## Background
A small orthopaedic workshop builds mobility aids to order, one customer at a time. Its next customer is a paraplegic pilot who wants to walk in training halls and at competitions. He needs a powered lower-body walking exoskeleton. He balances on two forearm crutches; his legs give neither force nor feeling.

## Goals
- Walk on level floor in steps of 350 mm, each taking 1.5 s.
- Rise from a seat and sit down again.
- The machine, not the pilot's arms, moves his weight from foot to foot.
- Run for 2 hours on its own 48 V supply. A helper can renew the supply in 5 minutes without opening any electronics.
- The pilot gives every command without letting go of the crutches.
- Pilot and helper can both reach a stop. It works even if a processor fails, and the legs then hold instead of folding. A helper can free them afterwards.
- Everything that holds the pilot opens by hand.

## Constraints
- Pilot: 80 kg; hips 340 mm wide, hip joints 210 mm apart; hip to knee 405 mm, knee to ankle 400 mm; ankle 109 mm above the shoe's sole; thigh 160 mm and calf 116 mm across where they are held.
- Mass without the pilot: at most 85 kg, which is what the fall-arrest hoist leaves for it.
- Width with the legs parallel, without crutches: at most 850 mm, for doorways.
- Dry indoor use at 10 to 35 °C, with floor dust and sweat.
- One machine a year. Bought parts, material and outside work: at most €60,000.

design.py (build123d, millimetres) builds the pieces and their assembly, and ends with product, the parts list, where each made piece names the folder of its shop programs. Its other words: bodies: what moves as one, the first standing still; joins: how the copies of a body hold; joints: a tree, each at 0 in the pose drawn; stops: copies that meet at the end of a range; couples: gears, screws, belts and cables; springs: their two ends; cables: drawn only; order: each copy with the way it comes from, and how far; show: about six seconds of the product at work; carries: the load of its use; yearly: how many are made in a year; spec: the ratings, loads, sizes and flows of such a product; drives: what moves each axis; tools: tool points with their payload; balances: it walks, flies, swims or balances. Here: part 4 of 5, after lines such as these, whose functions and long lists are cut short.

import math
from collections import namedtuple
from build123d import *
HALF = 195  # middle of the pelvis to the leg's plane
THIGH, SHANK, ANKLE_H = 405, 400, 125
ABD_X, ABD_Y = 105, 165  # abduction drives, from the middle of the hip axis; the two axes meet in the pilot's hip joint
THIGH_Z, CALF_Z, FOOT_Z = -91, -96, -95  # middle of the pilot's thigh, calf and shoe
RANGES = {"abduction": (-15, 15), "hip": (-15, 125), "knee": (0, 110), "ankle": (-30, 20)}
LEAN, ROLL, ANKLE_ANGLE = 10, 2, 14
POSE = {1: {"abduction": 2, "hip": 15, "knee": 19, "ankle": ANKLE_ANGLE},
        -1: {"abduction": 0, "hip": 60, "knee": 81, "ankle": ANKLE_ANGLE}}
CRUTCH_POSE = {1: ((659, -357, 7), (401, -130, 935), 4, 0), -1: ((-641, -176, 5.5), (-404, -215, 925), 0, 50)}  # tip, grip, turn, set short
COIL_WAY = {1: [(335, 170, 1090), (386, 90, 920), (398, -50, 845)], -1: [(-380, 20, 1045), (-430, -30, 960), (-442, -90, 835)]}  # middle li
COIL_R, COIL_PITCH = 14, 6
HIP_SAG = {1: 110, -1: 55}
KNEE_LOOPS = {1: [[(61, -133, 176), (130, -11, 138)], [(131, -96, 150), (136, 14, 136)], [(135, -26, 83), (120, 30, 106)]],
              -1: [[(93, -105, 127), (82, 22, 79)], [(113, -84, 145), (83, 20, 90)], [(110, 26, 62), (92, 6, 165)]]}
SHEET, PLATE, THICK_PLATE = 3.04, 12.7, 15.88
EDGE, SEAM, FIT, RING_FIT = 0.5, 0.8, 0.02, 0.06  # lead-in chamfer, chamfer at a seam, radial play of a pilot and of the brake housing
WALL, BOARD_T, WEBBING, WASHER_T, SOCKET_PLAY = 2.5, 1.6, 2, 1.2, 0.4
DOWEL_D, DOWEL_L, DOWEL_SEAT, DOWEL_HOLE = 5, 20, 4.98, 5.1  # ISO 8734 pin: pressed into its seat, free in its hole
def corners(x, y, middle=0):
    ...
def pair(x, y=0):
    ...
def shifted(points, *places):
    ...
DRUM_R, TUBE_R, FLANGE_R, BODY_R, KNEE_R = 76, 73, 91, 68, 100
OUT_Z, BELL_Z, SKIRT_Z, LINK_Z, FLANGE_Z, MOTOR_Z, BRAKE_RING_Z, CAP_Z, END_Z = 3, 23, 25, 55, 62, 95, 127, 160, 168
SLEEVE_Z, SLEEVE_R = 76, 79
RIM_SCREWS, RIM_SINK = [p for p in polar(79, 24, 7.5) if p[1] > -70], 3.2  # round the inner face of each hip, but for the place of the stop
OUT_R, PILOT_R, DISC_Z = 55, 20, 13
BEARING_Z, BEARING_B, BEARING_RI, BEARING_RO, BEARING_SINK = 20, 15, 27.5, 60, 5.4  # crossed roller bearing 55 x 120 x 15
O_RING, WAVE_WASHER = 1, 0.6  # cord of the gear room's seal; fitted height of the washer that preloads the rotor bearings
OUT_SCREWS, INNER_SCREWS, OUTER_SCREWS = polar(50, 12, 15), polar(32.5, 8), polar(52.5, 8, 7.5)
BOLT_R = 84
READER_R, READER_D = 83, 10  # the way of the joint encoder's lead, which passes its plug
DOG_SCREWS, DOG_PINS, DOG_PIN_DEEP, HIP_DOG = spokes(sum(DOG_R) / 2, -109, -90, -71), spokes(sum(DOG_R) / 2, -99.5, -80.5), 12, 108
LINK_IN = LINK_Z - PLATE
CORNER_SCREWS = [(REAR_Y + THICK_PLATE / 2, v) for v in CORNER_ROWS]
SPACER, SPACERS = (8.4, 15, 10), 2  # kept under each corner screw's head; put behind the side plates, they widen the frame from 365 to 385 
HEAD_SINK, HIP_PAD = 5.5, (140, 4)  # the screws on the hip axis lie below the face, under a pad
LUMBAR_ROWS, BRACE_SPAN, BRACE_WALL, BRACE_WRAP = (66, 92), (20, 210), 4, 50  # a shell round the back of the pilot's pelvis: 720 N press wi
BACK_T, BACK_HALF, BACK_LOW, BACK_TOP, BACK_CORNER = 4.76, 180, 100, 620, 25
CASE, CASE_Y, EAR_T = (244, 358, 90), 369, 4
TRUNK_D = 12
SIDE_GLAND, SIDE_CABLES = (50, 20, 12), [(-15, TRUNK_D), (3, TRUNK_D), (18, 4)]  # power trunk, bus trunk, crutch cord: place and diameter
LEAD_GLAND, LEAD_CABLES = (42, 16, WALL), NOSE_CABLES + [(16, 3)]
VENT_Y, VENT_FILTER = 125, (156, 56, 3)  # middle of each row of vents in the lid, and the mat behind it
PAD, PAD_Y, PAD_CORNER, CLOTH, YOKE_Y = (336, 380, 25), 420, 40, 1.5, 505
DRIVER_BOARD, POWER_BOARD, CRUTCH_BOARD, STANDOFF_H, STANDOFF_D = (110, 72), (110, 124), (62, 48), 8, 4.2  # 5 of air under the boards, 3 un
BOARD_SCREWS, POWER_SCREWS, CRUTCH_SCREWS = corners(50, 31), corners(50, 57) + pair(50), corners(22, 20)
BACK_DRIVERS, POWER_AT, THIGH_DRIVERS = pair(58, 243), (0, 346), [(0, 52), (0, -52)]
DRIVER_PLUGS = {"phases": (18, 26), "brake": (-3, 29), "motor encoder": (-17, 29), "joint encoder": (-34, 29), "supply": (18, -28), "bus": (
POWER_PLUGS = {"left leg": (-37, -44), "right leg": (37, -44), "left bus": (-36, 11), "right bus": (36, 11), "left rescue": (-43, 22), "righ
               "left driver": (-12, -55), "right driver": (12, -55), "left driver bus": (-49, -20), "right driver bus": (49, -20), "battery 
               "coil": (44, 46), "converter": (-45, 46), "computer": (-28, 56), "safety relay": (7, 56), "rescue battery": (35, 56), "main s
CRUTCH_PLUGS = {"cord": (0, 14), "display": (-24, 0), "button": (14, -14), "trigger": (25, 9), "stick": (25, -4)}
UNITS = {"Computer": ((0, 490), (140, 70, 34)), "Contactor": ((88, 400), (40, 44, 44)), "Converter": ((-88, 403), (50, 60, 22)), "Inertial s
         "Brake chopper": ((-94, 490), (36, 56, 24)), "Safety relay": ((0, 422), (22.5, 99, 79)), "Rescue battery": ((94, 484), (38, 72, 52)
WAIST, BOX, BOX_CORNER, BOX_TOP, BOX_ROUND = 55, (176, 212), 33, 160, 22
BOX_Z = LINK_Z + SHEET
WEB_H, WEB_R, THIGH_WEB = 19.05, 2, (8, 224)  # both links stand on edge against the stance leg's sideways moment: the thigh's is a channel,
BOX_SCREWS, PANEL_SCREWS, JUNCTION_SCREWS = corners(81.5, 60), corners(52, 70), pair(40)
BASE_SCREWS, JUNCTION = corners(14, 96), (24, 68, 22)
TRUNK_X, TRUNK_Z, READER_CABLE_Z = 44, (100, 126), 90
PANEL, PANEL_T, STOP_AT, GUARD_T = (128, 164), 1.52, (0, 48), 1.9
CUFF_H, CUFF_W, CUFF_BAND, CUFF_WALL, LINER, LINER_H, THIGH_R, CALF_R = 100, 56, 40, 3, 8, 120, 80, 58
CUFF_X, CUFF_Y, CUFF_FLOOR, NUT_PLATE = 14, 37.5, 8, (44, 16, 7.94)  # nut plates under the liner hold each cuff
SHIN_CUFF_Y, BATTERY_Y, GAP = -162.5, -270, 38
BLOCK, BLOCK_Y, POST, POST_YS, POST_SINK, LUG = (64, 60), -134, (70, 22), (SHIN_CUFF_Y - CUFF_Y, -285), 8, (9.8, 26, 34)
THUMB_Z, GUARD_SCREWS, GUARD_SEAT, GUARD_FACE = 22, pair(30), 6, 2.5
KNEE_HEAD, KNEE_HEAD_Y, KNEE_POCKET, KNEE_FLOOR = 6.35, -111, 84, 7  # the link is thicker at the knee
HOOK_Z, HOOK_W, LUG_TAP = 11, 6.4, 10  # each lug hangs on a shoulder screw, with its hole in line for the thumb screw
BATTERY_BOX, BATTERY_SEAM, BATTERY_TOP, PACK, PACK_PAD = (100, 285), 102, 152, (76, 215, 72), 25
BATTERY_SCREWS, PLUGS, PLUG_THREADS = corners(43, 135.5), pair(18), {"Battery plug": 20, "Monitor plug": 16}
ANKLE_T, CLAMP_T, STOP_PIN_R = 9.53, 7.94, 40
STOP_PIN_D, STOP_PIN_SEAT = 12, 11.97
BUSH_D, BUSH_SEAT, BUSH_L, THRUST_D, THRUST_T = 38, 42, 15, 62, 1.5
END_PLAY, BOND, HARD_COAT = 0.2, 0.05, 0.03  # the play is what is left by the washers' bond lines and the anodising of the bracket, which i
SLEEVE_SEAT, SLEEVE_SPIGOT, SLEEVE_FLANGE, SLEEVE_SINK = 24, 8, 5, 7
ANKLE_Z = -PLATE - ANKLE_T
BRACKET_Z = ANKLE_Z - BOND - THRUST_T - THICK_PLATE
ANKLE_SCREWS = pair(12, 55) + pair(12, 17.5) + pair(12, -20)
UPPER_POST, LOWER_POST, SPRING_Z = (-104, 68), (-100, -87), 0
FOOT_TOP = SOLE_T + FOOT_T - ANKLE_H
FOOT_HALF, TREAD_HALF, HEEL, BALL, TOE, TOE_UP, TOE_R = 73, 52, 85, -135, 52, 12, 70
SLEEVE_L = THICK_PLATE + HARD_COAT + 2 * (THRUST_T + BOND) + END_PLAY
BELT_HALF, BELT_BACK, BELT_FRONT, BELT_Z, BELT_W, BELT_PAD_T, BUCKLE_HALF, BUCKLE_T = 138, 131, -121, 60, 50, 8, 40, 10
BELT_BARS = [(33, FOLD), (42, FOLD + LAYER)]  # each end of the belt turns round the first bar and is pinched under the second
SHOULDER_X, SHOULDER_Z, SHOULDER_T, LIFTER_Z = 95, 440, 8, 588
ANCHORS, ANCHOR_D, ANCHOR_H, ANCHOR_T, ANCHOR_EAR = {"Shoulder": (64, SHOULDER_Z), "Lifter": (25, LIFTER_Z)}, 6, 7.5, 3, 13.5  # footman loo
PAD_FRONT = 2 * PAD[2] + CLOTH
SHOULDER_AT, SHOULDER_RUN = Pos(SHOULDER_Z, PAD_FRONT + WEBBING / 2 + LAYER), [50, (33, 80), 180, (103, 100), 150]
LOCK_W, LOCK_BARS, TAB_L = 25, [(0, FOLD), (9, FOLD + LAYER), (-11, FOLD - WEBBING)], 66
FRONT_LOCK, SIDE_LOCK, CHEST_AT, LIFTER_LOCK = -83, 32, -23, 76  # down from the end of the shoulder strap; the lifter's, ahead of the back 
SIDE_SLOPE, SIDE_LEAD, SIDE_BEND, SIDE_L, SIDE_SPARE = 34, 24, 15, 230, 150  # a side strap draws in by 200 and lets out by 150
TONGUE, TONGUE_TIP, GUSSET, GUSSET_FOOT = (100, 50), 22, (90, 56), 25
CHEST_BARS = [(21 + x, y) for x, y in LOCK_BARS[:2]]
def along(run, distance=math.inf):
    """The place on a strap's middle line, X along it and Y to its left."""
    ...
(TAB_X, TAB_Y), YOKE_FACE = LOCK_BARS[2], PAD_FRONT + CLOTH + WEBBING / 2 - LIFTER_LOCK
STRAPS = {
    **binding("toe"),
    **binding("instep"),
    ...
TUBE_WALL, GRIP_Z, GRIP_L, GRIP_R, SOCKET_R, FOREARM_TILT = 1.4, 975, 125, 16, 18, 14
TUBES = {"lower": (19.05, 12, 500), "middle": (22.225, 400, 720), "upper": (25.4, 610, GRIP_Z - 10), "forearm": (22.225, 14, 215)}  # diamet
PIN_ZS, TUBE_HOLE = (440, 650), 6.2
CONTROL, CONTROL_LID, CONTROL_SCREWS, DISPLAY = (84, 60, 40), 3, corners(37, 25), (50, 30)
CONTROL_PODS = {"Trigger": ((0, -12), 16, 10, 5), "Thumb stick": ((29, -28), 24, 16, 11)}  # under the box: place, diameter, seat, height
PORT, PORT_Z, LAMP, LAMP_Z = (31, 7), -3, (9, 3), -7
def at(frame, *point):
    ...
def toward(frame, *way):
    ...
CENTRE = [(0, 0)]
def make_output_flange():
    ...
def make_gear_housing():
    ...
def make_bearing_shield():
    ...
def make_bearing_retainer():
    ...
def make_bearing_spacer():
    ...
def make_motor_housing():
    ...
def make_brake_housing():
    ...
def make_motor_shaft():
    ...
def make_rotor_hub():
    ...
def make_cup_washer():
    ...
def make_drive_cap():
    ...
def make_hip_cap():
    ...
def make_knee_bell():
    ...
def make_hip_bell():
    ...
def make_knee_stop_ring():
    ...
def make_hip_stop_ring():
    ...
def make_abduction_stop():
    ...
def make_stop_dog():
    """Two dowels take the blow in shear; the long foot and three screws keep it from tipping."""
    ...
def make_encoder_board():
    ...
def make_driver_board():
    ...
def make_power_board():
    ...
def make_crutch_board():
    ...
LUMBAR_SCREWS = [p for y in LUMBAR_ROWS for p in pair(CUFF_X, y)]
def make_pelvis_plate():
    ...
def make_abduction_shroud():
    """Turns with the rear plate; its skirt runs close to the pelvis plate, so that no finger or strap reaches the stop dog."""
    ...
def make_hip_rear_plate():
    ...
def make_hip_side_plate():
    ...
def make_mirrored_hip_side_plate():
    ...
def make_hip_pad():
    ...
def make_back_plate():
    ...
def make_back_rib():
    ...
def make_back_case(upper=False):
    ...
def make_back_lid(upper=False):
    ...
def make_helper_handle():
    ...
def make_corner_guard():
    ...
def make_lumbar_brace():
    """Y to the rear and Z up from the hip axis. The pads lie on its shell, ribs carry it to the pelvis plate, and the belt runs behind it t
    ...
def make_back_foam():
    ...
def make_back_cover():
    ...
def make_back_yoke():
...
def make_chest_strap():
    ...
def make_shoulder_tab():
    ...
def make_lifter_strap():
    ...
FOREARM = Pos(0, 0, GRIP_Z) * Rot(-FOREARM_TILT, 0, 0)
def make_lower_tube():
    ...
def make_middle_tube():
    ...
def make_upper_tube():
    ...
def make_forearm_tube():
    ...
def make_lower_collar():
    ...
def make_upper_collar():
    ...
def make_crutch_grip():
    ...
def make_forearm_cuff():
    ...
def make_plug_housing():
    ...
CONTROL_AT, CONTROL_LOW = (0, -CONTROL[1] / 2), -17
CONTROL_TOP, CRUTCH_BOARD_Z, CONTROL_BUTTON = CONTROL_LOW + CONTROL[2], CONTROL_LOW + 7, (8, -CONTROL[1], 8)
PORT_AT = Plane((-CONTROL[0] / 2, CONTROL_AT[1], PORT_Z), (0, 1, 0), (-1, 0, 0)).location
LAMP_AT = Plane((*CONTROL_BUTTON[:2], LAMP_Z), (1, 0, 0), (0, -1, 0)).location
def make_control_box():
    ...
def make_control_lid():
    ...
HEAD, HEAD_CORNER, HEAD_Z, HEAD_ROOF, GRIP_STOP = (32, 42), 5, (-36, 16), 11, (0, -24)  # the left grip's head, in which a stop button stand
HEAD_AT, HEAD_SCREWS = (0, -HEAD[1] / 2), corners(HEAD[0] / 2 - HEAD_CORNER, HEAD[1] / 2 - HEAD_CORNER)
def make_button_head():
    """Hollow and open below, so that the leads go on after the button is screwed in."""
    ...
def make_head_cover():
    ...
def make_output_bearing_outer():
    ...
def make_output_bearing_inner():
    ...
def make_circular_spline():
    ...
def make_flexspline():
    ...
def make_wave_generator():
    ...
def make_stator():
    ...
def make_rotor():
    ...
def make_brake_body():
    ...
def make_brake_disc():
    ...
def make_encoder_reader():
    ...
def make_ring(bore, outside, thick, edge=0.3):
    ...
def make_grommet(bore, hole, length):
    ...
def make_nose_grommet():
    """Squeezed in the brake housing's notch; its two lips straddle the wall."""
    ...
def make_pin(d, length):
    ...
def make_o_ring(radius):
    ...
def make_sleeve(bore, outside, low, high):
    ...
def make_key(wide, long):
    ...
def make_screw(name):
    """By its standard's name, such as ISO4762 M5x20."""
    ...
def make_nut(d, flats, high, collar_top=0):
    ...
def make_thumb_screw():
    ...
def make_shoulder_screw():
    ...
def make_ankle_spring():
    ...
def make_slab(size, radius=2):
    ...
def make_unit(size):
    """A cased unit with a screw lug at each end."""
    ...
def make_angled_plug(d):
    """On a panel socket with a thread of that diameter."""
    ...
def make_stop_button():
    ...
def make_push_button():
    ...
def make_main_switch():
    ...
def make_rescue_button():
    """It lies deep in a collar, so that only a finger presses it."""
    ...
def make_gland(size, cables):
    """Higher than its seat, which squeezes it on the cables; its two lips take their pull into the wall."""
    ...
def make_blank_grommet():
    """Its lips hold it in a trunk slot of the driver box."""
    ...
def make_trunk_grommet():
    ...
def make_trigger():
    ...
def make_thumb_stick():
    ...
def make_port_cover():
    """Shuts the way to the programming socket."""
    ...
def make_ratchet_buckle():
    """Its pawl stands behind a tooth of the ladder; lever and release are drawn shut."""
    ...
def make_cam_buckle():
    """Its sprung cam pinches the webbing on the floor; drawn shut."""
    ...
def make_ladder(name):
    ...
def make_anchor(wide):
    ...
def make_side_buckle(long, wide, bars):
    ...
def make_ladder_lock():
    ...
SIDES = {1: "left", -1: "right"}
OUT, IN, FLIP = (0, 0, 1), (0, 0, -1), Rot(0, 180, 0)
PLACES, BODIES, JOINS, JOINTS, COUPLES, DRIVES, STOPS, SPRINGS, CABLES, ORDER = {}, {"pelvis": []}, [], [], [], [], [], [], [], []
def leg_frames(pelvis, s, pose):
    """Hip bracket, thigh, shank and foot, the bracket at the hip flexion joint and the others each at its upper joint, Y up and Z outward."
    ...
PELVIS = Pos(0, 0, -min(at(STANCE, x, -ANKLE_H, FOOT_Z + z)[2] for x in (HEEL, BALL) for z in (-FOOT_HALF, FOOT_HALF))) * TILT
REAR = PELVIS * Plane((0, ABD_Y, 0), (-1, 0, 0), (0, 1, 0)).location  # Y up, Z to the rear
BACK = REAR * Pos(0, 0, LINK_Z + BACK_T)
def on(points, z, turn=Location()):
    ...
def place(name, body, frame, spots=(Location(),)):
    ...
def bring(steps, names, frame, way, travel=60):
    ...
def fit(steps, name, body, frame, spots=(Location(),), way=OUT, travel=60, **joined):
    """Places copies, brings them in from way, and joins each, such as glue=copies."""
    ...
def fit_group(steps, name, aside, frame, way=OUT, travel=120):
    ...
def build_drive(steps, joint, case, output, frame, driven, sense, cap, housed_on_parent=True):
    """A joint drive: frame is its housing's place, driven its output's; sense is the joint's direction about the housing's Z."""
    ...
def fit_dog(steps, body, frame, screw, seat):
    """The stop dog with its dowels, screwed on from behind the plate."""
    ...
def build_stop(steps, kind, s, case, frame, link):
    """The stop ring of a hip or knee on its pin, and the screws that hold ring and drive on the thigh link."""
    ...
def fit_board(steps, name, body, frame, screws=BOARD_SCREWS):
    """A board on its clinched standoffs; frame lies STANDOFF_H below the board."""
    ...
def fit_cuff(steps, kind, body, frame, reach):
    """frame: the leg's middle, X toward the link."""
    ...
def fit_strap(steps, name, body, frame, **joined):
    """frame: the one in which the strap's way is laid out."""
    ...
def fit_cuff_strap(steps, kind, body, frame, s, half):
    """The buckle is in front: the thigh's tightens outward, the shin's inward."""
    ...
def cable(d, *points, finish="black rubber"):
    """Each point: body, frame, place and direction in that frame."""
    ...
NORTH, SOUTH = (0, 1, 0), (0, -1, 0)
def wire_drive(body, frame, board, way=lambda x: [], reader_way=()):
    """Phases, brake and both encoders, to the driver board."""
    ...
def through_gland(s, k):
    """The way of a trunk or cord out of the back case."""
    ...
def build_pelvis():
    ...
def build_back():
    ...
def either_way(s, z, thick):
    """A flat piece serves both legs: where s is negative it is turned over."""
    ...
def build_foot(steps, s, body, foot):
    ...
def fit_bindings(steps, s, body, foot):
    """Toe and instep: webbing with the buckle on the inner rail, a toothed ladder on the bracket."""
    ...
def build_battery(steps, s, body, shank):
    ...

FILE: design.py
def build_leg(s, power):
    side = SIDES[s]
    bracket, upper, lower, shoe = (f"{side} {name}" for name in ("hip bracket", "thigh", "shank", "foot"))
    hip, thigh, shank, foot = leg_frames(PELVIS, s, POSE[s])
    middle, knee, ankle = thigh * Pos(0, -THIGH / 2), thigh * Pos(0, -THIGH), shank * Pos(0, -SHANK)
    hip_drive, hip_out, leg = thigh * Rot(0, 0, 180), hip * Rot(0, 0, s * HIP_DOG), []
    thigh_cuff, shin_cuff = (frame * Plane((0, y, z), (0, 0, 1), (0, 1, 0)).location for frame, y, z in ((middle, 0, THIGH_Z), (shank, SHIN_CUFF_Y, CALF_Z)))

    # Thigh with its two drives
    bone = fit(leg, "Thigh link", upper, middle, on(CENTRE, LINK_IN))
    fit(leg, "Thigh pad", upper, middle, on(CENTRE, LINK_IN - WEB_H - LINER), IN, glue=bone)
    build_drive(leg, f"{side} hip", upper, bracket, hip_drive, hip_out, -s, "Hip cap", housed_on_parent=False)
    build_stop(leg, "hip", s, upper, hip_drive, bone)
    bench = []
    cheek = fit(bench, "Mirrored hip side plate" if s > 0 else "Hip side plate", bracket, hip * FLIP)
    fit(bench, "Hip bell", bracket, hip_out)
    fit_dog(bench, bracket, hip_out, "Screw M5x25", HEAD_SINK - PLATE)
    fit(bench, "Screw M3x16", bracket, hip_out, on(RIM_SCREWS, RIM_SINK - PLATE, FLIP), IN)
    fit_group(leg, side + " side plate", bench, hip, IN)
    fit(leg, "Screw M5x20", bracket, hip_out, on(OUT_SCREWS, HEAD_SINK - PLATE, FLIP), IN)
    fit(leg, "Hip pad", bracket, hip, on(CENTRE, -PLATE, FLIP), IN, glue=cheek)
    build_drive(leg, f"{side} knee", upper, lower, knee, shank, s, "Drive cap")
    build_stop(leg, "knee", s, upper, knee, bone)
    bench = []
    link = fit(bench, "Shank link", lower, shank, on(CENTRE, -PLATE))
    fit(bench, "Knee bell", lower, shank)
    fit_dog(bench, lower, shank, "Screw M5x30", -PLATE)
    fit_group(leg, lower + " link", bench, shank, IN)
    fit(leg, "Screw M5x25", lower, shank, on(OUT_SCREWS, -PLATE, FLIP), IN)
    fit(leg, "Knee guard", lower, shank, on(CENTRE, -KNEE_FLOOR), IN)
    fit(leg, "Button screw M4x12", lower, shank, on(GUARD_SCREWS, -KNEE_FLOOR - GUARD_SEAT, FLIP), IN)

    # Cuff and driver box
    half = fit_cuff(leg, "Thigh", upper, thigh_cuff, LINK_IN - THIGH_Z)
    fit(leg, "Screw M5x25", upper, middle, on(corners(CUFF_X, CUFF_Y), LINK_Z - HEAD_SINK), travel=150)
    bench, walls, lid = [], [], []
    base = fit(bench, "Driver base", upper, middle, on(CENTRE, LINK_Z))
    fit(bench, "Standoff M3x8", upper, middle, on(shifted(BOARD_SCREWS, *THIGH_DRIVERS), LINK_Z), IN, press=base)
    fit(bench, "Junction block", upper, middle, on(CENTRE, BOX_Z, Rot(0, 0, 90)))
    fit(bench, "Button screw M4x12", upper, middle, on(JUNCTION_SCREWS, BOX_Z + EAR_T))
    fit(bench, "Lock nut M4", upper, middle, on(JUNCTION_SCREWS, LINK_Z, FLIP), IN)
    fit_group(leg, upper + " base", bench, middle, travel=130)
    fit(leg, "Button screw M5x10", upper, middle, on(BASE_SCREWS, BOX_Z), travel=130)
    fit(leg, "Thermal pad", upper, middle, on([(x, y * 1.1) for x, y in THIGH_DRIVERS], BOX_Z), travel=130, glue=base)
    drivers = [fit_board(leg, "Driver board", upper, middle * Pos(*p, LINK_Z) * Rot(0, 0, turn)) for p, turn in zip(THIGH_DRIVERS, (0, 180))]
    box = fit(walls, "Driver box", upper, middle)
    for i, j in corners(1, 1):
        slot = middle * Plane((i * TRUNK_X, j * BOX[1] / 2, sum(TRUNK_Z) / 2), (0, 0, i * j), (0, j, 0)).location
        fit(walls, "Blank grommet" if i * j == s else "Trunk grommet", upper, slot, press=box)
    fit_group(leg, upper + " box", walls, middle, travel=130)
    fit(leg, "Tapping screw 3.5x13", upper, middle, on(BOX_SCREWS, LINK_Z, FLIP), IN, 240)
    fit(lid, "Thigh panel", upper, middle, on(CENTRE, BOX_TOP))  # it goes on once the leads are plugged in
    fit(lid, "Stop guard", upper, middle, on([STOP_AT], BOX_TOP + PANEL_T))
    fit(lid, "Stop button", upper, middle, on([STOP_AT], BOX_TOP + PANEL_T + GUARD_T), travel=80)
    fit(lid, "Panel nut M16", upper, middle, on([STOP_AT], BOX_TOP, FLIP), IN)
    fit_group(leg, upper + " panel", lid, middle)
    fit(leg, "Tapping screw 3.5x13", upper, middle, on(PANEL_SCREWS, BOX_TOP + PANEL_T))
    fit_cuff_strap(leg, "Thigh", upper, thigh_cuff, s, half)
    corner = Pos(BOX[0] / 2 - BOX_CORNER, BOX_CORNER - BOX[1] / 2, BOX_TOP - BOX_ROUND - STRAPS["thigh cover"].wide / 2) * Rot(0, 0, 25) * Pos(0, -BOX_CORNER - CLOTH / 2)
    for i in (s, -s):
        face = middle * Rot(0, 0, 90 * (1 - i))
        cloth = fit(leg, "Thigh cover", upper, face, [corner], (1, 0, 0), glue=box)
    fit(leg, "Cover strap", upper, face, [Plane((BOX[0] / 2 + CLOTH + WEBBING / 2, -s * 22, 12), (0, 0, 1), (0, 1, 0)).location], (1, 0, 0), sew=cloth)

    # Shank
    turn = Rot(0, 0, 90 * (1 - s))
    half = fit_cuff(leg, "Shin", lower, shin_cuff, -PLATE - CALF_Z)
    fit(leg, "Battery rest", lower, shank, on([(0, BLOCK_Y)], 0), travel=200)
    fit(leg, "Battery post", lower, shank, on([(0, y) for y in POST_YS], 0, turn), travel=200)
    fit(leg, "Screw M5x60", lower, shank, on(corners(CUFF_X, CUFF_Y, SHIN_CUFF_Y), GAP - POST_SINK), travel=220)
    fit(leg, "Screw M5x50", lower, shank, on(pair(CUFF_X, POST_YS[1]), GAP - POST_SINK), travel=220)
    fit(leg, "Lock nut M5", lower, shank, on(pair(CUFF_X, POST_YS[1]), -PLATE, FLIP), IN, 170)
    fit(leg, "Shoulder screw", lower, shank, [Pos(0, y, HOOK_Z) * turn * Pos(-POST[0] / 2, 0) * Rot(0, -90, 0) for y in POST_YS], (-s, 0, 0))
    fit_cuff_strap(leg, "Shin", lower, shin_cuff, s, half)

    # Ankle
    plate = fit(leg, "Ankle plate", lower, ankle, either_way(s, ANKLE_Z, ANKLE_T), IN, 170)
    fit(leg, "Upper spring post", lower, ankle, on([(s * UPPER_POST[0], UPPER_POST[1])], 0), travel=200)
    fit(leg, "Ankle clamp", lower, ankle, travel=200)
    fit(leg, "Button screw M6x30", lower, ankle, on(ANKLE_SCREWS, CLAMP_T), travel=220)
    fit(leg, "Ankle trim", lower, ankle, travel=200, glue=link)
    fit(leg, "Thrust washer", lower, ankle, on(CENTRE, ANKLE_Z - BOND, FLIP), IN, 170, glue=plate)  # the steel backs are bonded on, the linings face the bracket
    pin, bench = build_foot(leg, s, shoe, foot), []
    sleeve = fit(bench, "Ankle sleeve", lower, ankle, on(CENTRE, ANKLE_Z - SLEEVE_L))
    fit(bench, "Thrust washer", lower, ankle, on(CENTRE, ANKLE_Z - SLEEVE_L + BOND), glue=sleeve)
    fit_group(leg, side + " ankle sleeve", bench, ankle, IN, 170)
    fit(leg, "Button screw M10x55", lower, ankle, on(CENTRE, ANKLE_Z - SLEEVE_L + SLEEVE_SINK, FLIP), IN, 200)
    fit_bindings(leg, s, shoe, foot)
    fit(leg, "Lock nut M10", lower, ankle, on(CENTRE, CLAMP_T), travel=200)
    ends = [(lower, ankle * Pos(s * UPPER_POST[0], UPPER_POST[1], SPRING_Z), "Screw M6x30"), (shoe, foot * Pos(s * LOWER_POST[0], LOWER_POST[1], SPRING_Z), "Screw M6x40")]
    top, bottom = (frame.position for _, frame, _ in ends)
    spring = place("Ankle spring", lower, Plane(top, Vector(toward(ankle, *OUT)).cross(bottom - top), bottom - top).location)
    bring(leg, spring, ankle, OUT, 200)
    for body, frame, screw in ends:
        fit(leg, "Washer M6", body, frame, on(CENTRE, 1.5), travel=200)
        fit(leg, screw, body, frame, on(CENTRE, 3.1), travel=240)
    SPRINGS.append({"copy": spring[0], "from": [lower, list(top)], "to": [shoe, list(bottom)]})
    travel = [v - ANKLE_ANGLE for v in RANGES["ankle"]]
    JOINTS.append({"name": f"{side} ankle", "type": "hinge", "on": lower, "moves": shoe, "at": at(ankle, 0, 0, BRACKET_Z + THICK_PLATE / 2), "axis": toward(ankle, 0, 0, -s), "range": travel, "holds_by": "load",
                   "after": {f"{side} {name}": POSE[-1][name] - POSE[s][name] for name in ("hip", "knee")}})
    STOPS.extend({"joint": f"{side} ankle", "at": end, "between": pin + plate} for end in travel)
    battery = build_battery(leg, s, lower, shank)
    fit_group(ORDER, side + " leg", leg, hip, travel=300)
    rows = [(s * x, y) for x, y in CORNER_SCREWS]
    for k in range(SPACERS):
        fit(ORDER, "Width spacer", bracket, hip, on(rows, k * SPACER[2]), travel=230)
    fit(ORDER, "Screw M8x50", bracket, hip, on(rows, SPACERS * SPACER[2]), travel=230)

    # Cables
    block_top = BOX_Z + JUNCTION[2]
    cable(3, (upper, middle, (*STOP_AT, BOX_TOP + PANEL_T + GUARD_T - 34), IN), (upper, middle, (0, 4, block_top), IN))

    def round_knee(k, start, z):
        """From a place on the shank through its loop into the driver box."""
        way = [Vector(at(knee.inverse() * shank, *start)), *[Vector(s * x, y, up) for x, y, up in KNEE_LOOPS[s][k]], Vector(s * TRUNK_X, (THIGH - BOX[1]) / 2, z)]
        return [(lower, shank, start, NORTH), (lower, knee, way[1], way[2] - way[0]), (upper, knee, way[2], way[3] - way[1]), (upper, knee, way[3], (-s * 0.3, 1, 0))]

    for frame, driver, i in zip((hip_drive, knee), drivers, (1, -1)):
        wire_drive(upper, frame, driver, reader_way=[(upper, frame, (0, BOLT_R + 15, READER_CABLE_Z), NORTH)])
        for name, d in (("supply", 5), ("bus", 3)):
            x, y = DRIVER_PLUGS[name]
            cable(d, (upper, middle, (i * x, -i * 6, block_top), OUT), (upper, middle, (i * x, i * 9, block_top + 15), (0, i, 0)), (upper, driver, (x, y, 14), IN), (upper, driver, (x, y, 0), IN))
    for k, (z, name) in enumerate(zip(TRUNK_Z, (" leg", " bus"))):
        d, wrap = TRUNK_D, SLEEVE_R + TRUNK_D / 2 + 0.5
        cable(d, ("pelvis", power, (*POWER_PLUGS[side + name], 0), OUT), ("pelvis", power, (*POWER_PLUGS[side + name], 14), OUT),
              *through_gland(s, k), ("pelvis", PELVIS, (s * (220 + 20 * k), 300, 225), (s * 0.2, 0, -1)),
              ("pelvis", PELVIS, (s * (HALF + 70 + 24 * k), 220, HIP_SAG[s]), (s * 0.25, -1, 0)), (bracket, hip, (s * 90, wrap + 8, z), (-s, 0, 0)), (bracket, hip, (0, wrap, z), (-s, 0, 0)), (upper, thigh, (-s * wrap, 0, z), SOUTH),
              (upper, middle, (-s * TRUNK_X, BOX[1] / 2, z), (s * 0.3, -1, 0)), (upper, middle, (-s * (30 - 12 * k), 6, block_top), (0, -0.5, -1)))
        cable(d, *round_knee(k, (s * PLUGS[k][0], BATTERY_Y + 42, BATTERY_TOP + 23), z), (upper, middle, (s * (30 - 12 * k), -6, block_top), (0, 0.5, -1)))
    cable(3, (shoe, foot, (s * HEEL, FOOT_TOP + 1.6, FOOT_Z + 18), (s, 0, 0)), (shoe, foot, (s * (HEEL + 10), -80, -20), (-s * 0.3, 1, 0.8)), (lower, shank, (s * 42, -SHANK + 70, 18), NORTH),
          *round_knee(2, (s * 42, -170, 18), sum(TRUNK_Z) / 2), (upper, middle, (s * 6, -6, block_top), (0, 0.5, -1)))


def build_harness():
    front, ahead = BACK * Pos(0, PAD_Y, -BACK_T) * FLIP, (0, -1, 0)
    foam, facing = ["Back plate-1"], Rot(90, 0, 0)
    for k in range(2):
        foam = fit(ORDER, "Back foam", "pelvis", front, on(CENTRE, k * PAD[2]), travel=200, glue=foam)
    border = fit_strap(ORDER, "Back border", "pelvis", front * Pos(0, 0, PAD[2]))
    cover = fit(ORDER, "Back cover", "pelvis", front, on(CENTRE, 2 * PAD[2]), travel=200, glue=foam, sew=border)
    yoke = fit(ORDER, "Back yoke", "pelvis", front, on(CENTRE, PAD_FRONT), travel=200, sew=cover)
    bench, waist = [], PELVIS * Pos(0, 0, BELT_Z)
    brace = fit(bench, "Lumbar brace", "pelvis", PELVIS)
    fit(bench, "Nut plate", "pelvis", REAR, on([(0, y) for y in LUMBAR_ROWS], LINK_IN - CUFF_FLOOR - NUT_PLATE[2]), IN, 120)
    fit_group(ORDER, "lumbar brace", bench, REAR, IN, 400)
    fit(ORDER, "Screw M5x30", "pelvis", REAR, on(LUMBAR_SCREWS, LINK_Z), travel=220)
    fit(ORDER, "Belt buckle", "pelvis", waist, [Pos(0, BELT_FRONT - WEBBING / 2) * facing], ahead)
    belt = fit_strap(ORDER, "Hip belt", "pelvis", waist)  # threaded round the bars of both halves of its buckle
    pad = fit_strap(ORDER, "Belt cover", "pelvis", waist, sew=belt, glue=brace)
    fit(ORDER, "Belt pad", "pelvis", waist, [STRAPS["belt pad"].start], travel=600, glue=pad)
    fit(ORDER, "Lumbar pad", "pelvis", PELVIS, [STRAPS["lumbar pad"].start], ahead, 400, glue=brace)
    roots = {s: PELVIS * Plane((s * SHOULDER_X, ABD_Y + LINK_Z, 0), (0, 0, 1), (1, 0, 0)).location for s in SIDES}  # on the back plate, X up and Y ahead
    tips = {s: root * SHOULDER_AT * along(SHOULDER_RUN) * Rot(180, 0, 0) for s, root in roots.items()}  # at the shoulder strap's end, X down and Y ahead
    bands = {}
    for k, s in enumerate(SIDES, 1):
        band = bands[s] = fit_strap(ORDER, "Shoulder strap", "pelvis", roots[s], tie=[f"Shoulder anchor-{k}"])
        fit(ORDER, "Shoulder pad", "pelvis", roots[s], [STRAPS["shoulder pad"].start], (0, 0, s), 100, glue=band)
        seats = [roots[s] * Plane((LIFTER_Z - TAB_Y, LIFTER_LOCK, 0), NORTH, IN).location, tips[s] * Pos(FRONT_LOCK, 2 * WEBBING),
                 tips[s] * Pos(SIDE_LOCK, 5 * WEBBING, s * (SHOULDER_X + SIDE_LEAD * math.cos(math.radians(SIDE_SLOPE)) + SIDE_BEND - BELT_HALF - WEBBING)) * Rot(0, s * (90 - SIDE_SLOPE), 0)]
        lock = fit(ORDER, "Ladder lock", "pelvis", seats[0], way=NORTH)
        fit_strap(ORDER, "Lifter tab", "pelvis", seats[0], sew=lock + yoke)  # a closed loop round the bars of anchor and lock
        fit_strap(ORDER, "Lifter strap", "pelvis", seats[0], tie=lock, sew=band)
        lock = fit(ORDER, "Ladder lock", "pelvis", seats[1], way=NORTH)
        fit_strap(ORDER, "Shoulder tab", "pelvis", seats[1], sew=lock + band)
        webbing = fit_strap(ORDER, "Front strap", "pelvis", seats[1], tie=lock)
        tongue = fit(ORDER, "Strap tongue", "pelvis", seats[2], [Pos(TONGUE_TIP - TONGUE[0] / 2, -1.5 * WEBBING) * facing], (1, 0, 0), 120, sew=webbing)
        lock = fit(ORDER, "Ladder lock", "pelvis", seats[2], way=NORTH)
        fit_strap(ORDER, "Shoulder tab", "pelvis", seats[2], sew=lock + tongue)
        name = "Long side strap" if s > 0 else "Side strap"
        gusset = fit(ORDER, "Gusset", "pelvis", seats[2] * STRAPS[name.lower()].start, [Pos(-GUSSET_FOOT, 1.5 * WEBBING) * facing], (1, 0, 0), 100, sew=pad)
        fit_strap(ORDER, name, "pelvis", seats[2], tie=lock, sew=gusset)
    middle = tips[1] * Pos(CHEST_AT, WEBBING, SHOULDER_X)
    buckle = fit(ORDER, "Chest buckle", "pelvis", middle, [Pos(0, WEBBING / 2) * Rot(0, 90, 0) * facing.inverse()], NORTH)
    for s in SIDES:
        fit_strap(ORDER, "Chest strap", "pelvis", middle * Rot(0, 90 * s, 0) * Pos(CHEST_BARS[0][0], 0), tie=buckle, sew=bands[s])


def build_crutch(s):
    tip, grip, turn, shorter = CRUTCH_POSE[s]
    up = Vector(grip) - Vector(tip)
    foot = Plane(tip, Vector(NORTH).cross(up), up).location * Rot(0, 0, turn)
    frame, bench = foot * Pos(0, 0, -shorter), []
    handle = fit(bench, "Crutch grip", "pelvis", frame)
    tube = fit(bench, "Upper tube", "pelvis", frame, way=IN, travel=120, glue=handle)
    for collar_name, where, tube_name, z in (("Upper collar", frame, "Middle tube", PIN_ZS[1]), ("Lower collar", foot, "Lower tube", PIN_ZS[0])):
        fit(bench, collar_name, "pelvis", where, way=IN, glue=tube)
        outer, tube = tube, fit(bench, tube_name, "pelvis", foot, way=IN, travel=170)
        r = TUBES[outer[0].split()[0].lower()][0] / 2
        fit(bench, "Sleeve nut M4", "pelvis", foot, [Pos(0, r, z) * Rot(-90, 0, 0)], NORTH)
        fit(bench, "Button screw M4x16", "pelvis", foot, [Pos(0, -r, z) * Rot(90, 0, 0)], SOUTH, 160)
    fit(bench, "Crutch tip", "pelvis", foot, way=IN, press=tube)
    arm = frame * FOREARM
    fit(bench, "Plug housing", "pelvis", arm, travel=120, glue=handle)
    tube = fit(bench, "Forearm tube", "pelvis", arm, glue=handle)
    fit(bench, "Forearm cuff", "pelvis", arm, glue=tube)
    nose = frame * Pos(0, -GRIP_L, GRIP_Z)
    if s > 0:
        head = fit(bench, "Button head", "pelvis", nose, way=SOUTH, glue=handle)
        fit(bench, "Stop button", "pelvis", nose, on([GRIP_STOP], HEAD_Z[1]), glue=head)
        under = nose * Pos(*HEAD_AT, HEAD_Z[0]) * FLIP
        fit(bench, "Head cover", "pelvis", under)  # it goes on once the leads are on the button
        fit(bench, "Tapping screw 2.2x6.5", "pelvis", under, on(HEAD_SCREWS, BOARD_T))
        y, z = GRIP_STOP[1], HEAD_Z[1] - 34  # the button's lower end
        last = [("pelvis", nose, (0, y + 14, z + 2), IN), ("pelvis", nose, (0, y + 7, z - 8), SOUTH), ("pelvis", nose, (0, y, z), OUT)]
    else:
        box, lid = nose * Pos(*CONTROL_AT), []
        case = fit(bench, "Control box", "pelvis", nose, way=SOUTH, glue=handle)
        fit(bench, "Crutch board", "pelvis", box, on(CENTRE, CRUTCH_BOARD_Z))
        fit(bench, "Tapping screw 2.2x6.5", "pelvis", box, on(CRUTCH_SCREWS, CRUTCH_BOARD_Z + BOARD_T))
        button = nose * Pos(*CONTROL_BUTTON) * Rot(90, 0, 0)
        fit(bench, "Push button", "pelvis", button)
        fit(bench, "Panel nut M12", "pelvis", button, on(CENTRE, -WALL, FLIP))
        bench[-1] = {"put": bench[-1]["put"], "path": [[18 * v for v in toward(button, *IN)], [50 * v for v in toward(box, *OUT)]]}
        for name, (spot, _, _, high) in CONTROL_PODS.items():
            fit(bench, name, "pelvis", nose, on([spot], CONTROL_LOW - high, FLIP), IN, glue=case)
        fit(bench, "Port cover", "pelvis", nose * PORT_AT, press=case)
        fit(bench, "Light pipe", "pelvis", nose * LAMP_AT, on(CENTRE, -5), glue=case)
        cover = fit(lid, "Control lid", "pelvis", box, on(CENTRE, CONTROL_TOP))
        fit(lid, "Display", "pelvis", box, on(CENTRE, CONTROL_TOP - 4), IN, glue=cover)
        fit_group(bench, "control lid", lid, box, travel=40)
        fit(bench, "Tapping screw 2.2x6.5", "pelvis", box, on(CONTROL_SCREWS, CONTROL_TOP + BOARD_T))
        top = CRUTCH_BOARD_Z + BOARD_T
        cable(2, ("pelvis", box, (*CRUTCH_PLUGS["display"], top), OUT), ("pelvis", box, (-20, 0, CONTROL_TOP - 4), OUT))
        cable(2, ("pelvis", button, (0, 0, -16), IN), ("pelvis", box, (*CRUTCH_PLUGS["button"], top), IN))
        under, rim = CRUTCH_BOARD_Z - 2.3, CRUTCH_BOARD[0] / 2
        for ((x, y), _, seat, _), plug in zip(CONTROL_PODS.values(), ("trigger", "stick")):  # under the board and round its edge
            way = [((x, under), (1, 0, 0)), ((rim, under), (1, 0, 0)), ((rim + 5, top), OUT)]
            cable(3, *[("pelvis", nose, (u, y - seat / 2, z), heading) for (u, z), heading in way],
                  ("pelvis", box, (rim, CRUTCH_PLUGS[plug][1], top + 8), (-1, 0, 0)), ("pelvis", box, (*CRUTCH_PLUGS[plug], top), IN))
        last = [("pelvis", box, (*CRUTCH_PLUGS["cord"], top), (0, -1, -1))]
    fit_group(ORDER, SIDES[s] + " crutch", bench, Location(), (s, 0, 0), 400)

    spine = Edge.make_spline([Vector(p) for p in COIL_WAY[s]])
    count = 4 * round(spine.length / COIL_PITCH)
    coil = [("pelvis", Plane(spine @ (k / count), Vector(NORTH).cross(spine % (k / count)), spine % (k / count)).location * Rot(0, 0, 90 * k), (COIL_R, 0, 0), (0, 1, 0.06)) for k in range(count + 1)]
    (x, y), size = UNITS["Safety relay" if s > 0 else "Computer"]  # the left cord carries both stop channels
    root = ((x - size[1] / 2, y + 6, size[2] - 7), (-1, 0, 0)) if s > 0 else ((x + 50, y - 22, size[2]), OUT)
    cable(4, ("pelvis", BACK, *root), ("pelvis", BACK, (-s * 80, 410, 80), SOUTH), *through_gland(s, 2),
          ("pelvis", PELVIS, (s * 215, 250, 330), (s * 0.3, -0.6, -1)), *coil, ("pelvis", arm, (0, 49.5, -46), OUT), ("pelvis", arm, (0, 46, -18), (0, -0.3, 1)),
          ("pelvis", frame, (0, SOCKET_R + 2, GRIP_Z), SOUTH), ("pelvis", nose, (0, 0, 0), SOUTH), *last, finish="#f5a21c plastic")


build_pelvis()
POWER = build_back()
for hand in SIDES:
    build_leg(hand, POWER)
build_harness()
for hand in SIDES:
    build_crutch(hand)


def copies(name, shape):
    return [where * shape for where in PLACES[name]]


def standard(name):
    """The standard's name of a screw in the list of pieces."""
    kind, _, size = name.rpartition(" ")
    norm = {"Screw": "ISO4762", "Button screw": "ISO7380", "Countersunk screw": "ISO10642", "Tapping screw": "TAPPING"}.get(kind)
    return norm and f"{norm} {size}"


if __name__ == "__main__":
    assembly = Compound(children=[
        *copies("Pelvis plate", make_pelvis_plate()),  # Pelvis plate
        *copies("Lumbar brace", make_lumbar_brace()),  # Lumbar brace
        *copies("Abduction shroud", make_abduction_shroud()),  # Abduction shroud
        *copies("Screw M5x20", make_screw("ISO4762 M5x20")),  # Screw M5x20
        *copies("Gear housing", make_gear_housing()),  # Gear housing
        *copies("Output bearing outer ring", make_output_bearing_outer()),  # Output bearing outer ring
        *copies("Output bearing inner ring", make_output_bearing_inner()),  # Output bearing inner ring
        *copies("Output flange", make_output_flange()),  # Output flange
        *copies("Screw M5x25", make_screw("ISO4762 M5x25")),  # Screw M5x25
        *copies("Encoder ring", make_ring(2 * OUT_R, 116, 7)),  # Encoder ring
        *copies("Encoder reader", make_encoder_reader()),  # Encoder reader
        *copies("Screw M3x16", make_screw("ISO4762 M3x16")),  # Screw M3x16
        *copies("Flexspline", make_flexspline()),  # Flexspline
        *copies("Cup washer", make_cup_washer()),  # Cup washer
        *copies("Screw M8x25", make_screw("ISO4762 M8x25")),  # Screw M8x25
        *copies("Circular spline", make_circular_spline()),  # Circular spline
        *copies("Housing seal", make_o_ring(TUBE_R + 0.4 * O_RING)),  # Housing seal
        *copies("Motor shaft", make_motor_shaft()),  # Motor shaft
        *copies("Key 5x14", make_key(5, 14)),  # Key 5x14
        *copies("Rotor hub", make_rotor_hub()),  # Rotor hub
        *copies("Motor rotor", make_rotor()),  # Motor rotor
        *copies("Front bearing outer ring", make_ring(21.3, 30, 7)),  # Front bearing outer ring
        *copies("Front bearing inner ring", make_ring(17, 21.2, 7)),  # Front bearing inner ring
        *copies("Rear bearing outer ring", make_ring(15.9, 24, 6)),  # Rear bearing outer ring
        *copies("Rear bearing inner ring", make_ring(12, 15.8, 6)),  # Rear bearing inner ring
        *copies("Bearing shield", make_bearing_shield()),  # Bearing shield
        *copies("Bearing retainer", make_bearing_retainer()),  # Bearing retainer
        *copies("Bearing spacer", make_bearing_spacer()),  # Bearing spacer
        *copies("Wave generator", make_wave_generator()),  # Wave generator
        *copies("Large washer M5", make_sleeve(5.3, 20, 0, WASHER_T)),  # Large washer M5
        *copies("Button screw M5x10", make_screw("ISO7380 M5x10")),  # Button screw M5x10
        *copies("Tie seal", make_o_ring(3.5)),  # Tie seal
        *copies("Wave washer", make_sleeve(19.5, 23.7, 0, WAVE_WASHER)),  # Wave washer
        *copies("Motor housing", make_motor_housing()),  # Motor housing
        *copies("Motor stator", make_stator()),  # Motor stator
        *copies("Screw M5x70", make_screw("ISO4762 M5x70")),  # Screw M5x70
        *copies("Key 3x10", make_key(3, 10)),  # Key 3x10
        *copies("Brake", make_brake_body()),  # Brake
        *copies("Brake disc", make_brake_disc()),  # Brake disc
        *copies("Screw M4x30", make_screw("ISO4762 M4x30")),  # Screw M4x30
        *copies("Encoder magnet", turned_piece([(0, 0), (3, 0, 0.2), (3, 3, 0.2), (0, 3)])),  # Encoder magnet
        *copies("Brake housing", make_brake_housing()),  # Brake housing
        *copies("Drive cap", make_drive_cap()),  # Drive cap
        *copies("Encoder board", make_encoder_board()),  # Encoder board
        *copies("Tapping screw 2.2x6.5", make_screw("TAPPING 2.2x6.5")),  # Tapping screw 2.2x6.5
        *copies("Screw M3x45", make_screw("ISO4762 M3x45")),  # Screw M3x45
        *copies("Nose grommet", make_nose_grommet()),  # Nose grommet
        *copies("Abduction stop", make_abduction_stop()),  # Abduction stop
        *copies("Flange grommet", make_grommet(3, READER_D, FLANGE_Z - LINK_Z)),  # Flange grommet
        *copies("Hip rear plate", make_hip_rear_plate()),  # Hip rear plate
        *copies("Stop dog", make_stop_dog()),  # Stop dog
        *copies("Dowel pin", make_pin(DOWEL_D, DOWEL_L)),  # Dowel pin
        *copies("Screw M5x30", make_screw("ISO4762 M5x30")),  # Screw M5x30
        *copies("Back plate", make_back_plate()),  # Back plate
        *copies("Back rib", make_back_rib()),  # Back rib
        *copies("Countersunk screw M5x12", make_screw("ISO10642 M5x12")),  # Countersunk screw M5x12
        *copies("Countersunk screw M5x30", make_screw("ISO10642 M5x30")),  # Countersunk screw M5x30
        *copies("Shoulder anchor", make_anchor(ANCHORS["Shoulder"][0])),  # Shoulder anchor
        *copies("Lifter anchor", make_anchor(ANCHORS["Lifter"][0])),  # Lifter anchor
        *copies("Button screw M5x16", make_screw("ISO7380 M5x16")),  # Button screw M5x16
        *copies("Standoff M3x10", make_sleeve(3, STANDOFF_D, 0, STANDOFF_H + 2)),  # Standoff M3x10
        *copies("Thermal pad", make_slab((104, 28, 6))),  # Thermal pad
        *copies("Driver board", make_driver_board()),  # Driver board
        *copies("Button screw M3x6", make_screw("ISO7380 M3x6")),  # Button screw M3x6
        *copies("Power board", make_power_board()),  # Power board
        *copies("Computer", make_unit(UNITS["Computer"][1])),  # Computer
        *copies("Button screw M4x8", make_screw("ISO7380 M4x8")),  # Button screw M4x8
        *copies("Contactor", make_unit(UNITS["Contactor"][1])),  # Contactor
        *copies("Converter", make_unit(UNITS["Converter"][1])),  # Converter
        *copies("Inertial sensor", make_unit(UNITS["Inertial sensor"][1])),  # Inertial sensor
        *copies("Brake chopper", make_unit(UNITS["Brake chopper"][1])),  # Brake chopper
        *copies("Safety relay", make_unit(UNITS["Safety relay"][1])),  # Safety relay
        *copies("Rescue battery", make_unit(UNITS["Rescue battery"][1])),  # Rescue battery
        *copies("Helper handle", make_helper_handle()),  # Helper handle
        *copies("Countersunk screw M5x20", make_screw("ISO10642 M5x20")),  # Countersunk screw M5x20
        *copies("Corner guard", make_corner_guard()),  # Corner guard
        *copies("Screw M6x16", make_screw("ISO4762 M6x16")),  # Screw M6x16
        *copies("Back case", make_back_case()),  # Back case
        *copies("Upper back case", make_back_case(upper=True)),  # Upper back case
        *copies("Main switch", make_main_switch()),  # Main switch
        *copies("Rescue button", make_rescue_button()),  # Rescue button
        *copies("Side gland", make_gland(SIDE_GLAND, SIDE_CABLES)),  # Side gland
        *copies("Lead gland", make_gland(LEAD_GLAND, LEAD_CABLES)),  # Lead gland
        *copies("Panel nut M16", make_nut(16, 19, 4)),  # Panel nut M16
        *copies("Back lid", make_back_lid()),  # Back lid
        *copies("Upper back lid", make_back_lid(upper=True)),  # Upper back lid
        *copies("Vent filter", make_slab(VENT_FILTER)),  # Vent filter
        *copies("Tapping screw 3.5x13", make_screw("TAPPING 3.5x13")),  # Tapping screw 3.5x13
        *copies("Thigh link", make_thigh_link()),  # Thigh link
        *copies("Thigh pad", make_thigh_pad()),  # Thigh pad
        *copies("Hip cap", make_hip_cap()),  # Hip cap
        *copies("Hip stop ring", make_hip_stop_ring()),  # Hip stop ring
        *copies("Hip bell", make_hip_bell()),  # Hip bell
        *copies("Hip side plate", make_hip_side_plate()),  # Hip side plate
        *copies("Mirrored hip side plate", make_mirrored_hip_side_plate()),  # Mirrored hip side plate
        *copies("Hip pad", make_hip_pad()),  # Hip pad
        *copies("Knee stop ring", make_knee_stop_ring()),  # Knee stop ring
        *copies("Knee bell", make_knee_bell()),  # Knee bell
        *copies("Shank link", make_shank_link()),  # Shank link
        *copies("Knee guard", make_knee_guard()),  # Knee guard
        *copies("Button screw M4x12", make_screw("ISO7380 M4x12")),  # Button screw M4x12
        *copies("Driver base", make_driver_base()),  # Driver base
        *copies("Standoff M3x8", make_sleeve(3, STANDOFF_D, 0, STANDOFF_H)),  # Standoff M3x8
        *copies("Junction block", make_unit(JUNCTION)),  # Junction block
        *copies("Lock nut M4", make_nut(4, 7, 3.2, 5)),  # Lock nut M4
        *copies("Thigh cuff", make_thigh_cuff()),  # Thigh cuff
        *copies("Nut plate", make_nut_plate()),  # Nut plate
        *copies("Thigh strap", make_thigh_strap()),  # Thigh strap
        *copies("Ratchet buckle", make_ratchet_buckle()),  # Ratchet buckle
        *copies("Cam buckle", make_cam_buckle()),  # Cam buckle
        *copies("Thigh liner", make_thigh_liner()),  # Thigh liner
        *copies("Liner binding", make_liner_binding()),  # Liner binding
        *copies("Driver box", make_driver_box()),  # Driver box
        *copies("Thigh panel", make_thigh_panel()),  # Thigh panel
        *copies("Stop guard", make_stop_guard()),  # Stop guard
        *copies("Stop button", make_stop_button()),  # Stop button
        *copies("Blank grommet", make_blank_grommet()),  # Blank grommet
        *copies("Trunk grommet", make_trunk_grommet()),  # Trunk grommet

        *copies("Thigh cover", make_thigh_cover()),  # Thigh cover
        *copies("Cover strap", make_cover_strap()),  # Cover strap
        *copies("Shin cuff", make_shin_cuff()),  # Shin cuff
        *copies("Shin strap", make_shin_strap()),  # Shin strap
        *copies("Shin ladder", make_ladder("shin ladder")),  # Shin ladder
        *copies("Shin liner", make_shin_liner()),  # Shin liner
        *copies("Battery rest", make_battery_rest()),  # Battery rest
        *copies("Battery post", make_battery_post()),  # Battery post
        *copies("Screw M5x50", make_screw("ISO4762 M5x50")),  # Screw M5x50
        *copies("Screw M5x60", make_screw("ISO4762 M5x60")),  # Screw M5x60
        *copies("Shoulder screw", make_shoulder_screw()),  # Shoulder screw
        *copies("Lock nut M5", make_nut(5, 8, 4.7, 6.2)),  # Lock nut M5
        *copies("Ankle plate", make_ankle_plate()),  # Ankle plate
        *copies("Upper spring post", make_upper_spring_post()),  # Upper spring post
        *copies("Ankle clamp", make_ankle_clamp()),  # Ankle clamp
        *copies("Button screw M6x30", make_screw("ISO7380 M6x30")),  # Button screw M6x30
        *copies("Ankle trim", make_ankle_trim()),  # Ankle trim
        *copies("Foot bracket", make_foot_bracket()),  # Foot bracket
        *copies("Ankle bush", make_ring(BUSH_D, BUSH_SEAT + 0.05, BUSH_L, EDGE)),  # Ankle bush
        *copies("Thrust washer", make_sleeve(BUSH_D + 0.1, THRUST_D, 0, THRUST_T)),  # Thrust washer
        *copies("Stop pin", make_pin(STOP_PIN_D, 24)),  # Stop pin
        *copies("Lower spring post", make_lower_spring_post()),  # Lower spring post
        *copies("Foot plate", make_foot_plate()),  # Foot plate
        *copies("Binding rail", make_binding_rail()),  # Binding rail
        *copies("Sole", make_sole()),  # Sole
        *copies("Pressure mat", make_pressure_mat()),  # Pressure mat
        *copies("Tread", make_tread()),  # Tread
        *copies("Toe strap", make_toe_strap()),  # Toe strap
        *copies("Toe ladder", make_ladder("toe ladder")),  # Toe ladder
        *copies("Button screw M5x12", make_screw("ISO7380 M5x12")),  # Button screw M5x12
        *copies("Instep strap", make_instep_strap()),  # Instep strap
        *copies("Instep ladder", make_ladder("instep ladder")),  # Instep ladder
        *copies("Heel strap", make_heel_strap()),  # Heel strap
        *copies("Ankle sleeve", make_ankle_sleeve()),  # Ankle sleeve
        *copies("Button screw M10x55", make_screw("ISO7380 M10x55")),  # Button screw M10x55
        *copies("Lock nut M10", make_nut(10, 16, 8.4, 11.4)),  # Lock nut M10
        *copies("Ankle spring", make_ankle_spring()),  # Ankle spring
        *copies("Washer M6", make_sleeve(6.4, 12, 0, 1.6)),  # Washer M6
        *copies("Screw M6x30", make_screw("ISO4762 M6x30")),  # Screw M6x30
        *copies("Screw M6x40", make_screw("ISO4762 M6x40")),  # Screw M6x40
        *copies("Battery base", make_battery_base()),  # Battery base
        *copies("Battery lug", make_battery_lug()),  # Battery lug
        *copies("Button screw M4x10", make_screw("ISO7380 M4x10")),  # Button screw M4x10
        *copies("Battery tray", make_battery_tray()),  # Battery tray
        *copies("Battery pad", make_battery_pad()),  # Battery pad
        *copies("Battery pack", make_slab(PACK, 6)),  # Battery pack
        *copies("Battery lid", make_battery_lid()),  # Battery lid
        *copies("Battery plug", make_angled_plug(PLUG_THREADS["Battery plug"])),  # Battery plug
        *copies("Monitor plug", make_angled_plug(PLUG_THREADS["Monitor plug"])),  # Monitor plug
        *copies("Panel nut M20", make_nut(20, 24, 4)),  # Panel nut M20
        *copies("Thumb screw", make_thumb_screw()),  # Thumb screw
        *copies("Width spacer", make_ring(*SPACER)),  # Width spacer
        *copies("Screw M8x50", make_screw("ISO4762 M8x50")),  # Screw M8x50
        *copies("Long thigh strap", make_long_thigh_strap()),  # Long thigh strap
        *copies("Back foam", make_back_foam()),  # Back foam
        *copies("Back cover", make_back_cover()),  # Back cover
        *copies("Back yoke", make_back_yoke()),  # Back yoke
        *copies("Back border", make_back_border()),  # Back border
        *copies("Lumbar pad", make_lumbar_pad()),  # Lumbar pad
        *copies("Hip belt", make_hip_belt()),  # Hip belt
        *copies("Belt cover", make_belt_cover()),  # Belt cover
        *copies("Belt pad", make_belt_pad()),  # Belt pad
        *copies("Belt buckle", make_side_buckle(76, BELT_W, BELT_BARS)),  # Belt buckle
        *copies("Shoulder strap", make_shoulder_strap()),  # Shoulder strap
        *copies("Shoulder pad", make_shoulder_pad()),  # Shoulder pad
        *copies("Shoulder tab", make_shoulder_tab()),  # Shoulder tab
        *copies("Ladder lock", make_ladder_lock()),  # Ladder lock
        *copies("Chest strap", make_chest_strap()),  # Chest strap
        *copies("Side strap", make_side_strap()),  # Side strap
        *copies("Long side strap", make_long_side_strap()),  # Long side strap
        *copies("Front strap", make_front_strap()),  # Front strap
        *copies("Strap tongue", make_strap_tongue()),  # Strap tongue
        *copies("Gusset", make_gusset()),  # Gusset
        *copies("Lifter tab", make_lifter_tab()),  # Lifter tab
        *copies("Lifter strap", make_lifter_strap()),  # Lifter strap
        *copies("Chest buckle", make_side_buckle(48, LOCK_W, CHEST_BARS)),  # Chest buckle
        *copies("Crutch grip", make_crutch_grip()),  # Crutch grip
        *copies("Upper tube", make_upper_tube()),  # Upper tube
        *copies("Upper collar", make_upper_collar()),  # Upper collar
        *copies("Middle tube", make_middle_tube()),  # Middle tube
        *copies("Sleeve nut M4", turned_piece([(0, -2.5), (2, -2.5), (2, -15), (3, -15, 0.3), (3, 0), (6, 0), (6, 1.5, EDGE), (0, 1.5)])),  # Sleeve nut M4
        *copies("Button screw M4x16", make_screw("ISO7380 M4x16")),  # Button screw M4x16
        *copies("Lower collar", make_lower_collar()),  # Lower collar
        *copies("Lower tube", make_lower_tube()),  # Lower tube
        *copies("Crutch tip", turned_piece([(0, 0), (22, 0, 2), (22, 10), (17, 26), (15, 55, 2), (9.25, 55, 1), (9.25, 12), (0, 12)])),  # Crutch tip
        *copies("Plug housing", make_plug_housing()),  # Plug housing
        *copies("Forearm tube", make_forearm_tube()),  # Forearm tube
        *copies("Forearm cuff", make_forearm_cuff()),  # Forearm cuff
        *copies("Button head", make_button_head()),  # Button head
        *copies("Head cover", make_head_cover()),  # Head cover
        *copies("Control box", make_control_box()),  # Control box
        *copies("Crutch board", make_crutch_board()),  # Crutch board
        *copies("Push button", make_push_button()),  # Push button
        *copies("Panel nut M12", make_nut(12, 14, 2.5)),  # Panel nut M12
        *copies("Trigger", make_trigger()),  # Trigger
        *copies("Thumb stick", make_thumb_stick()),  # Thumb stick
        *copies("Port cover", make_port_cover()),  # Port cover
        *copies("Light pipe", make_slab((*LAMP, 5), 1)),  # Light pipe
        *copies("Control lid", make_control_lid()),  # Control lid
        *copies("Display", make_slab((*DISPLAY, 4), 1)),  # Display
    ])


# ---------------------------------------------------------------- product
def made(material, finish, *names):
    return {name: {"folder": name.lower().replace(" ", "_"), "material": material, "finish": finish} for name in names}


def unit(name, material, finish, grams, *threads):
    return {"bought": name, "material": material, "finish": finish, "grams": grams, **({"threads": list(threads)} if threads else {})}


def thread(male, d, pitch, start, end, x=0, y=0):
    return {"male": male, "d": d, "pitch": pitch, "from": [x, y, start], "to": [x, y, end]}


def stride(seconds, left, right):
    """A moment of the gait: abduction, hip, knee and ankle of each leg, from upright."""
    return {"move": {f"{SIDES[s]} {name}": angle - POSE[s][name] for s, angles in ((1, left), (-1, right)) for name, angle in zip(RANGES, angles)}, "seconds": seconds}


BLACK, ORANGE, OLIVE, VIOLET = "#1d1d1f plastic", "#f47a20 plastic", "#3e402f fabric", "#5f5b80 fabric"
REDUCER = "strain wave reducer, cup set of size 32 with Oldham hub, ratio 100, rated 137 N m, peak 333 N m"
ROLLERS = "sealed crossed roller bearing with mounting holes, 55 x 120 x 15, static 29.5 kN, 1254 N m"
# Motor and brake are ordered specially: the stock frame with a faster winding, and a slim servo brake on the stock 76 mm mounting; their ratings are assumed
MOTOR = "frameless torque motor 100 x 15, bore 62, 2.4 N m, peak 6.7 N m, 48 V 18 A 2700 rpm, with thermistor"
BRAKE = "slim spring-applied brake 3.2 N m, 24 V 9 W, bore 10, 76 x 24"
ENCODER = "magnetic encoder ring and reader 116, bore 110, absolute 20 bit, 5 V"

product = {
    "name": "Lower-body walking exoskeleton",
    "yearly": 1,
    "pieces": {
        **made("aluminium 7075-T6", "aluminium", "Output flange", "Thigh link", "Shank link", "Ankle plate", "Foot bracket", "Ankle sleeve", "Stop dog"),
        **made("aluminium 7075-T6", "#161617 anodised aluminium", "Hip rear plate", "Hip side plate", "Mirrored hip side plate"),
        **made("aluminium 6061-T6", "aluminium", "Abduction stop", "Battery base", "Foot plate", "Gear housing", "Bearing shield", "Motor housing", "Brake housing", "Rotor hub", "Battery rest", "Battery lug",
               "Ankle clamp", "Binding rail", "Nut plate"),
        **made("aluminium 6061-T6", "#161617 anodised aluminium", "Knee bell", "Hip bell", "Knee stop ring", "Hip stop ring", "Battery post", "Pelvis plate", "Back plate", "Back rib", "Helper handle",
               "Lower tube", "Middle tube", "Upper tube", "Forearm tube"),
        **made("aluminium 5052-H32", "#161617 anodised aluminium", "Driver base"),
        **made("aluminium 5052-H32", "aluminium", "Thigh panel"),
        **made("stainless steel 304", "stainless steel", "Cup washer"),
        **made("stainless spring steel 301", "stainless steel", "Bearing retainer"),
        **made("stainless steel 303", "stainless steel", "Motor shaft", "Bearing spacer", "Upper spring post", "Lower spring post"),  # the shaft must not short the encoder's magnet
        **made("PA12", ORANGE, "Drive cap", "Hip cap", "Ankle trim", "Corner guard", "Plug housing", "Control lid"),
        **made("PA12", BLACK, "Back case", "Upper back case", "Back lid", "Upper back lid"),
        **made("PA12", BLACK, "Lumbar brace", "Abduction shroud", "Driver box", "Thigh cuff", "Shin cuff", "Battery tray", "Battery lid", "Crutch grip", "Forearm cuff",
               "Knee guard", "Lower collar", "Upper collar", "Control box", "Button head", "Head cover"),
        **made("PA12", "#f2c811 plastic", "Stop guard"),
        **made("FR4", "green plastic", "Encoder board", "Driver board", "Power board", "Crutch board"),
        **made("rubber", "black rubber", "Sole"),
        **made("rubber", "#cbbfa6 rubber", "Tread"),
        **made("foam", "#2b2b30 foam", "Back foam", "Battery pad", "Hip pad", "Thigh pad", "Thigh liner", "Shin liner"),
        **made("foam", "#3f4130 foam", "Belt pad", "Lumbar pad", "Shoulder pad"),
        **made("fabric", "#19191b fabric", "Toe strap", "Instep strap", "Heel strap", "Shin strap", "Thigh cover"),
        **made("fabric", VIOLET, "Thigh strap", "Long thigh strap", "Liner binding", "Cover strap"),
        **made("fabric", OLIVE, "Back cover", "Back yoke", "Back border", "Belt cover", "Hip belt", "Shoulder strap", "Side strap", "Long side strap", "Front strap", "Strap tongue", "Gusset",
               "Chest strap", "Shoulder tab", "Lifter tab", "Lifter strap"),
        "Circular spline": unit(REDUCER, "cast iron", "grey steel", 445),
        "Flexspline": unit(REDUCER, "alloy steel", "bright steel", 178),
        "Wave generator": unit(REDUCER, "bearing steel", "bright steel", 267),
        "Output bearing outer ring": unit(ROLLERS, "bearing steel", "ground steel", 631),
        "Output bearing inner ring": unit(ROLLERS, "bearing steel", "ground steel", 369, *[thread(False, 5, 0.8, BEARING_Z, BEARING_Z + BEARING_B, *p) for p in INNER_SCREWS]),
        "Motor stator": unit(MOTOR, "laminated silicon steel and copper", "copper", 509),
        "Motor rotor": unit(MOTOR, "steel ring with neodymium magnets", "nickel", 177),
        "Brake": unit(BRAKE, "mild steel S235", "blackened steel", 430),
        "Brake disc": unit(BRAKE, "steel hub, aluminium disc with linings", "grey steel", 50),
        "Encoder ring": unit(ENCODER, "stainless steel with a magnetic rim", "blackened steel", 48),
        "Encoder reader": unit(ENCODER, "zinc die casting", "zinc", 14),
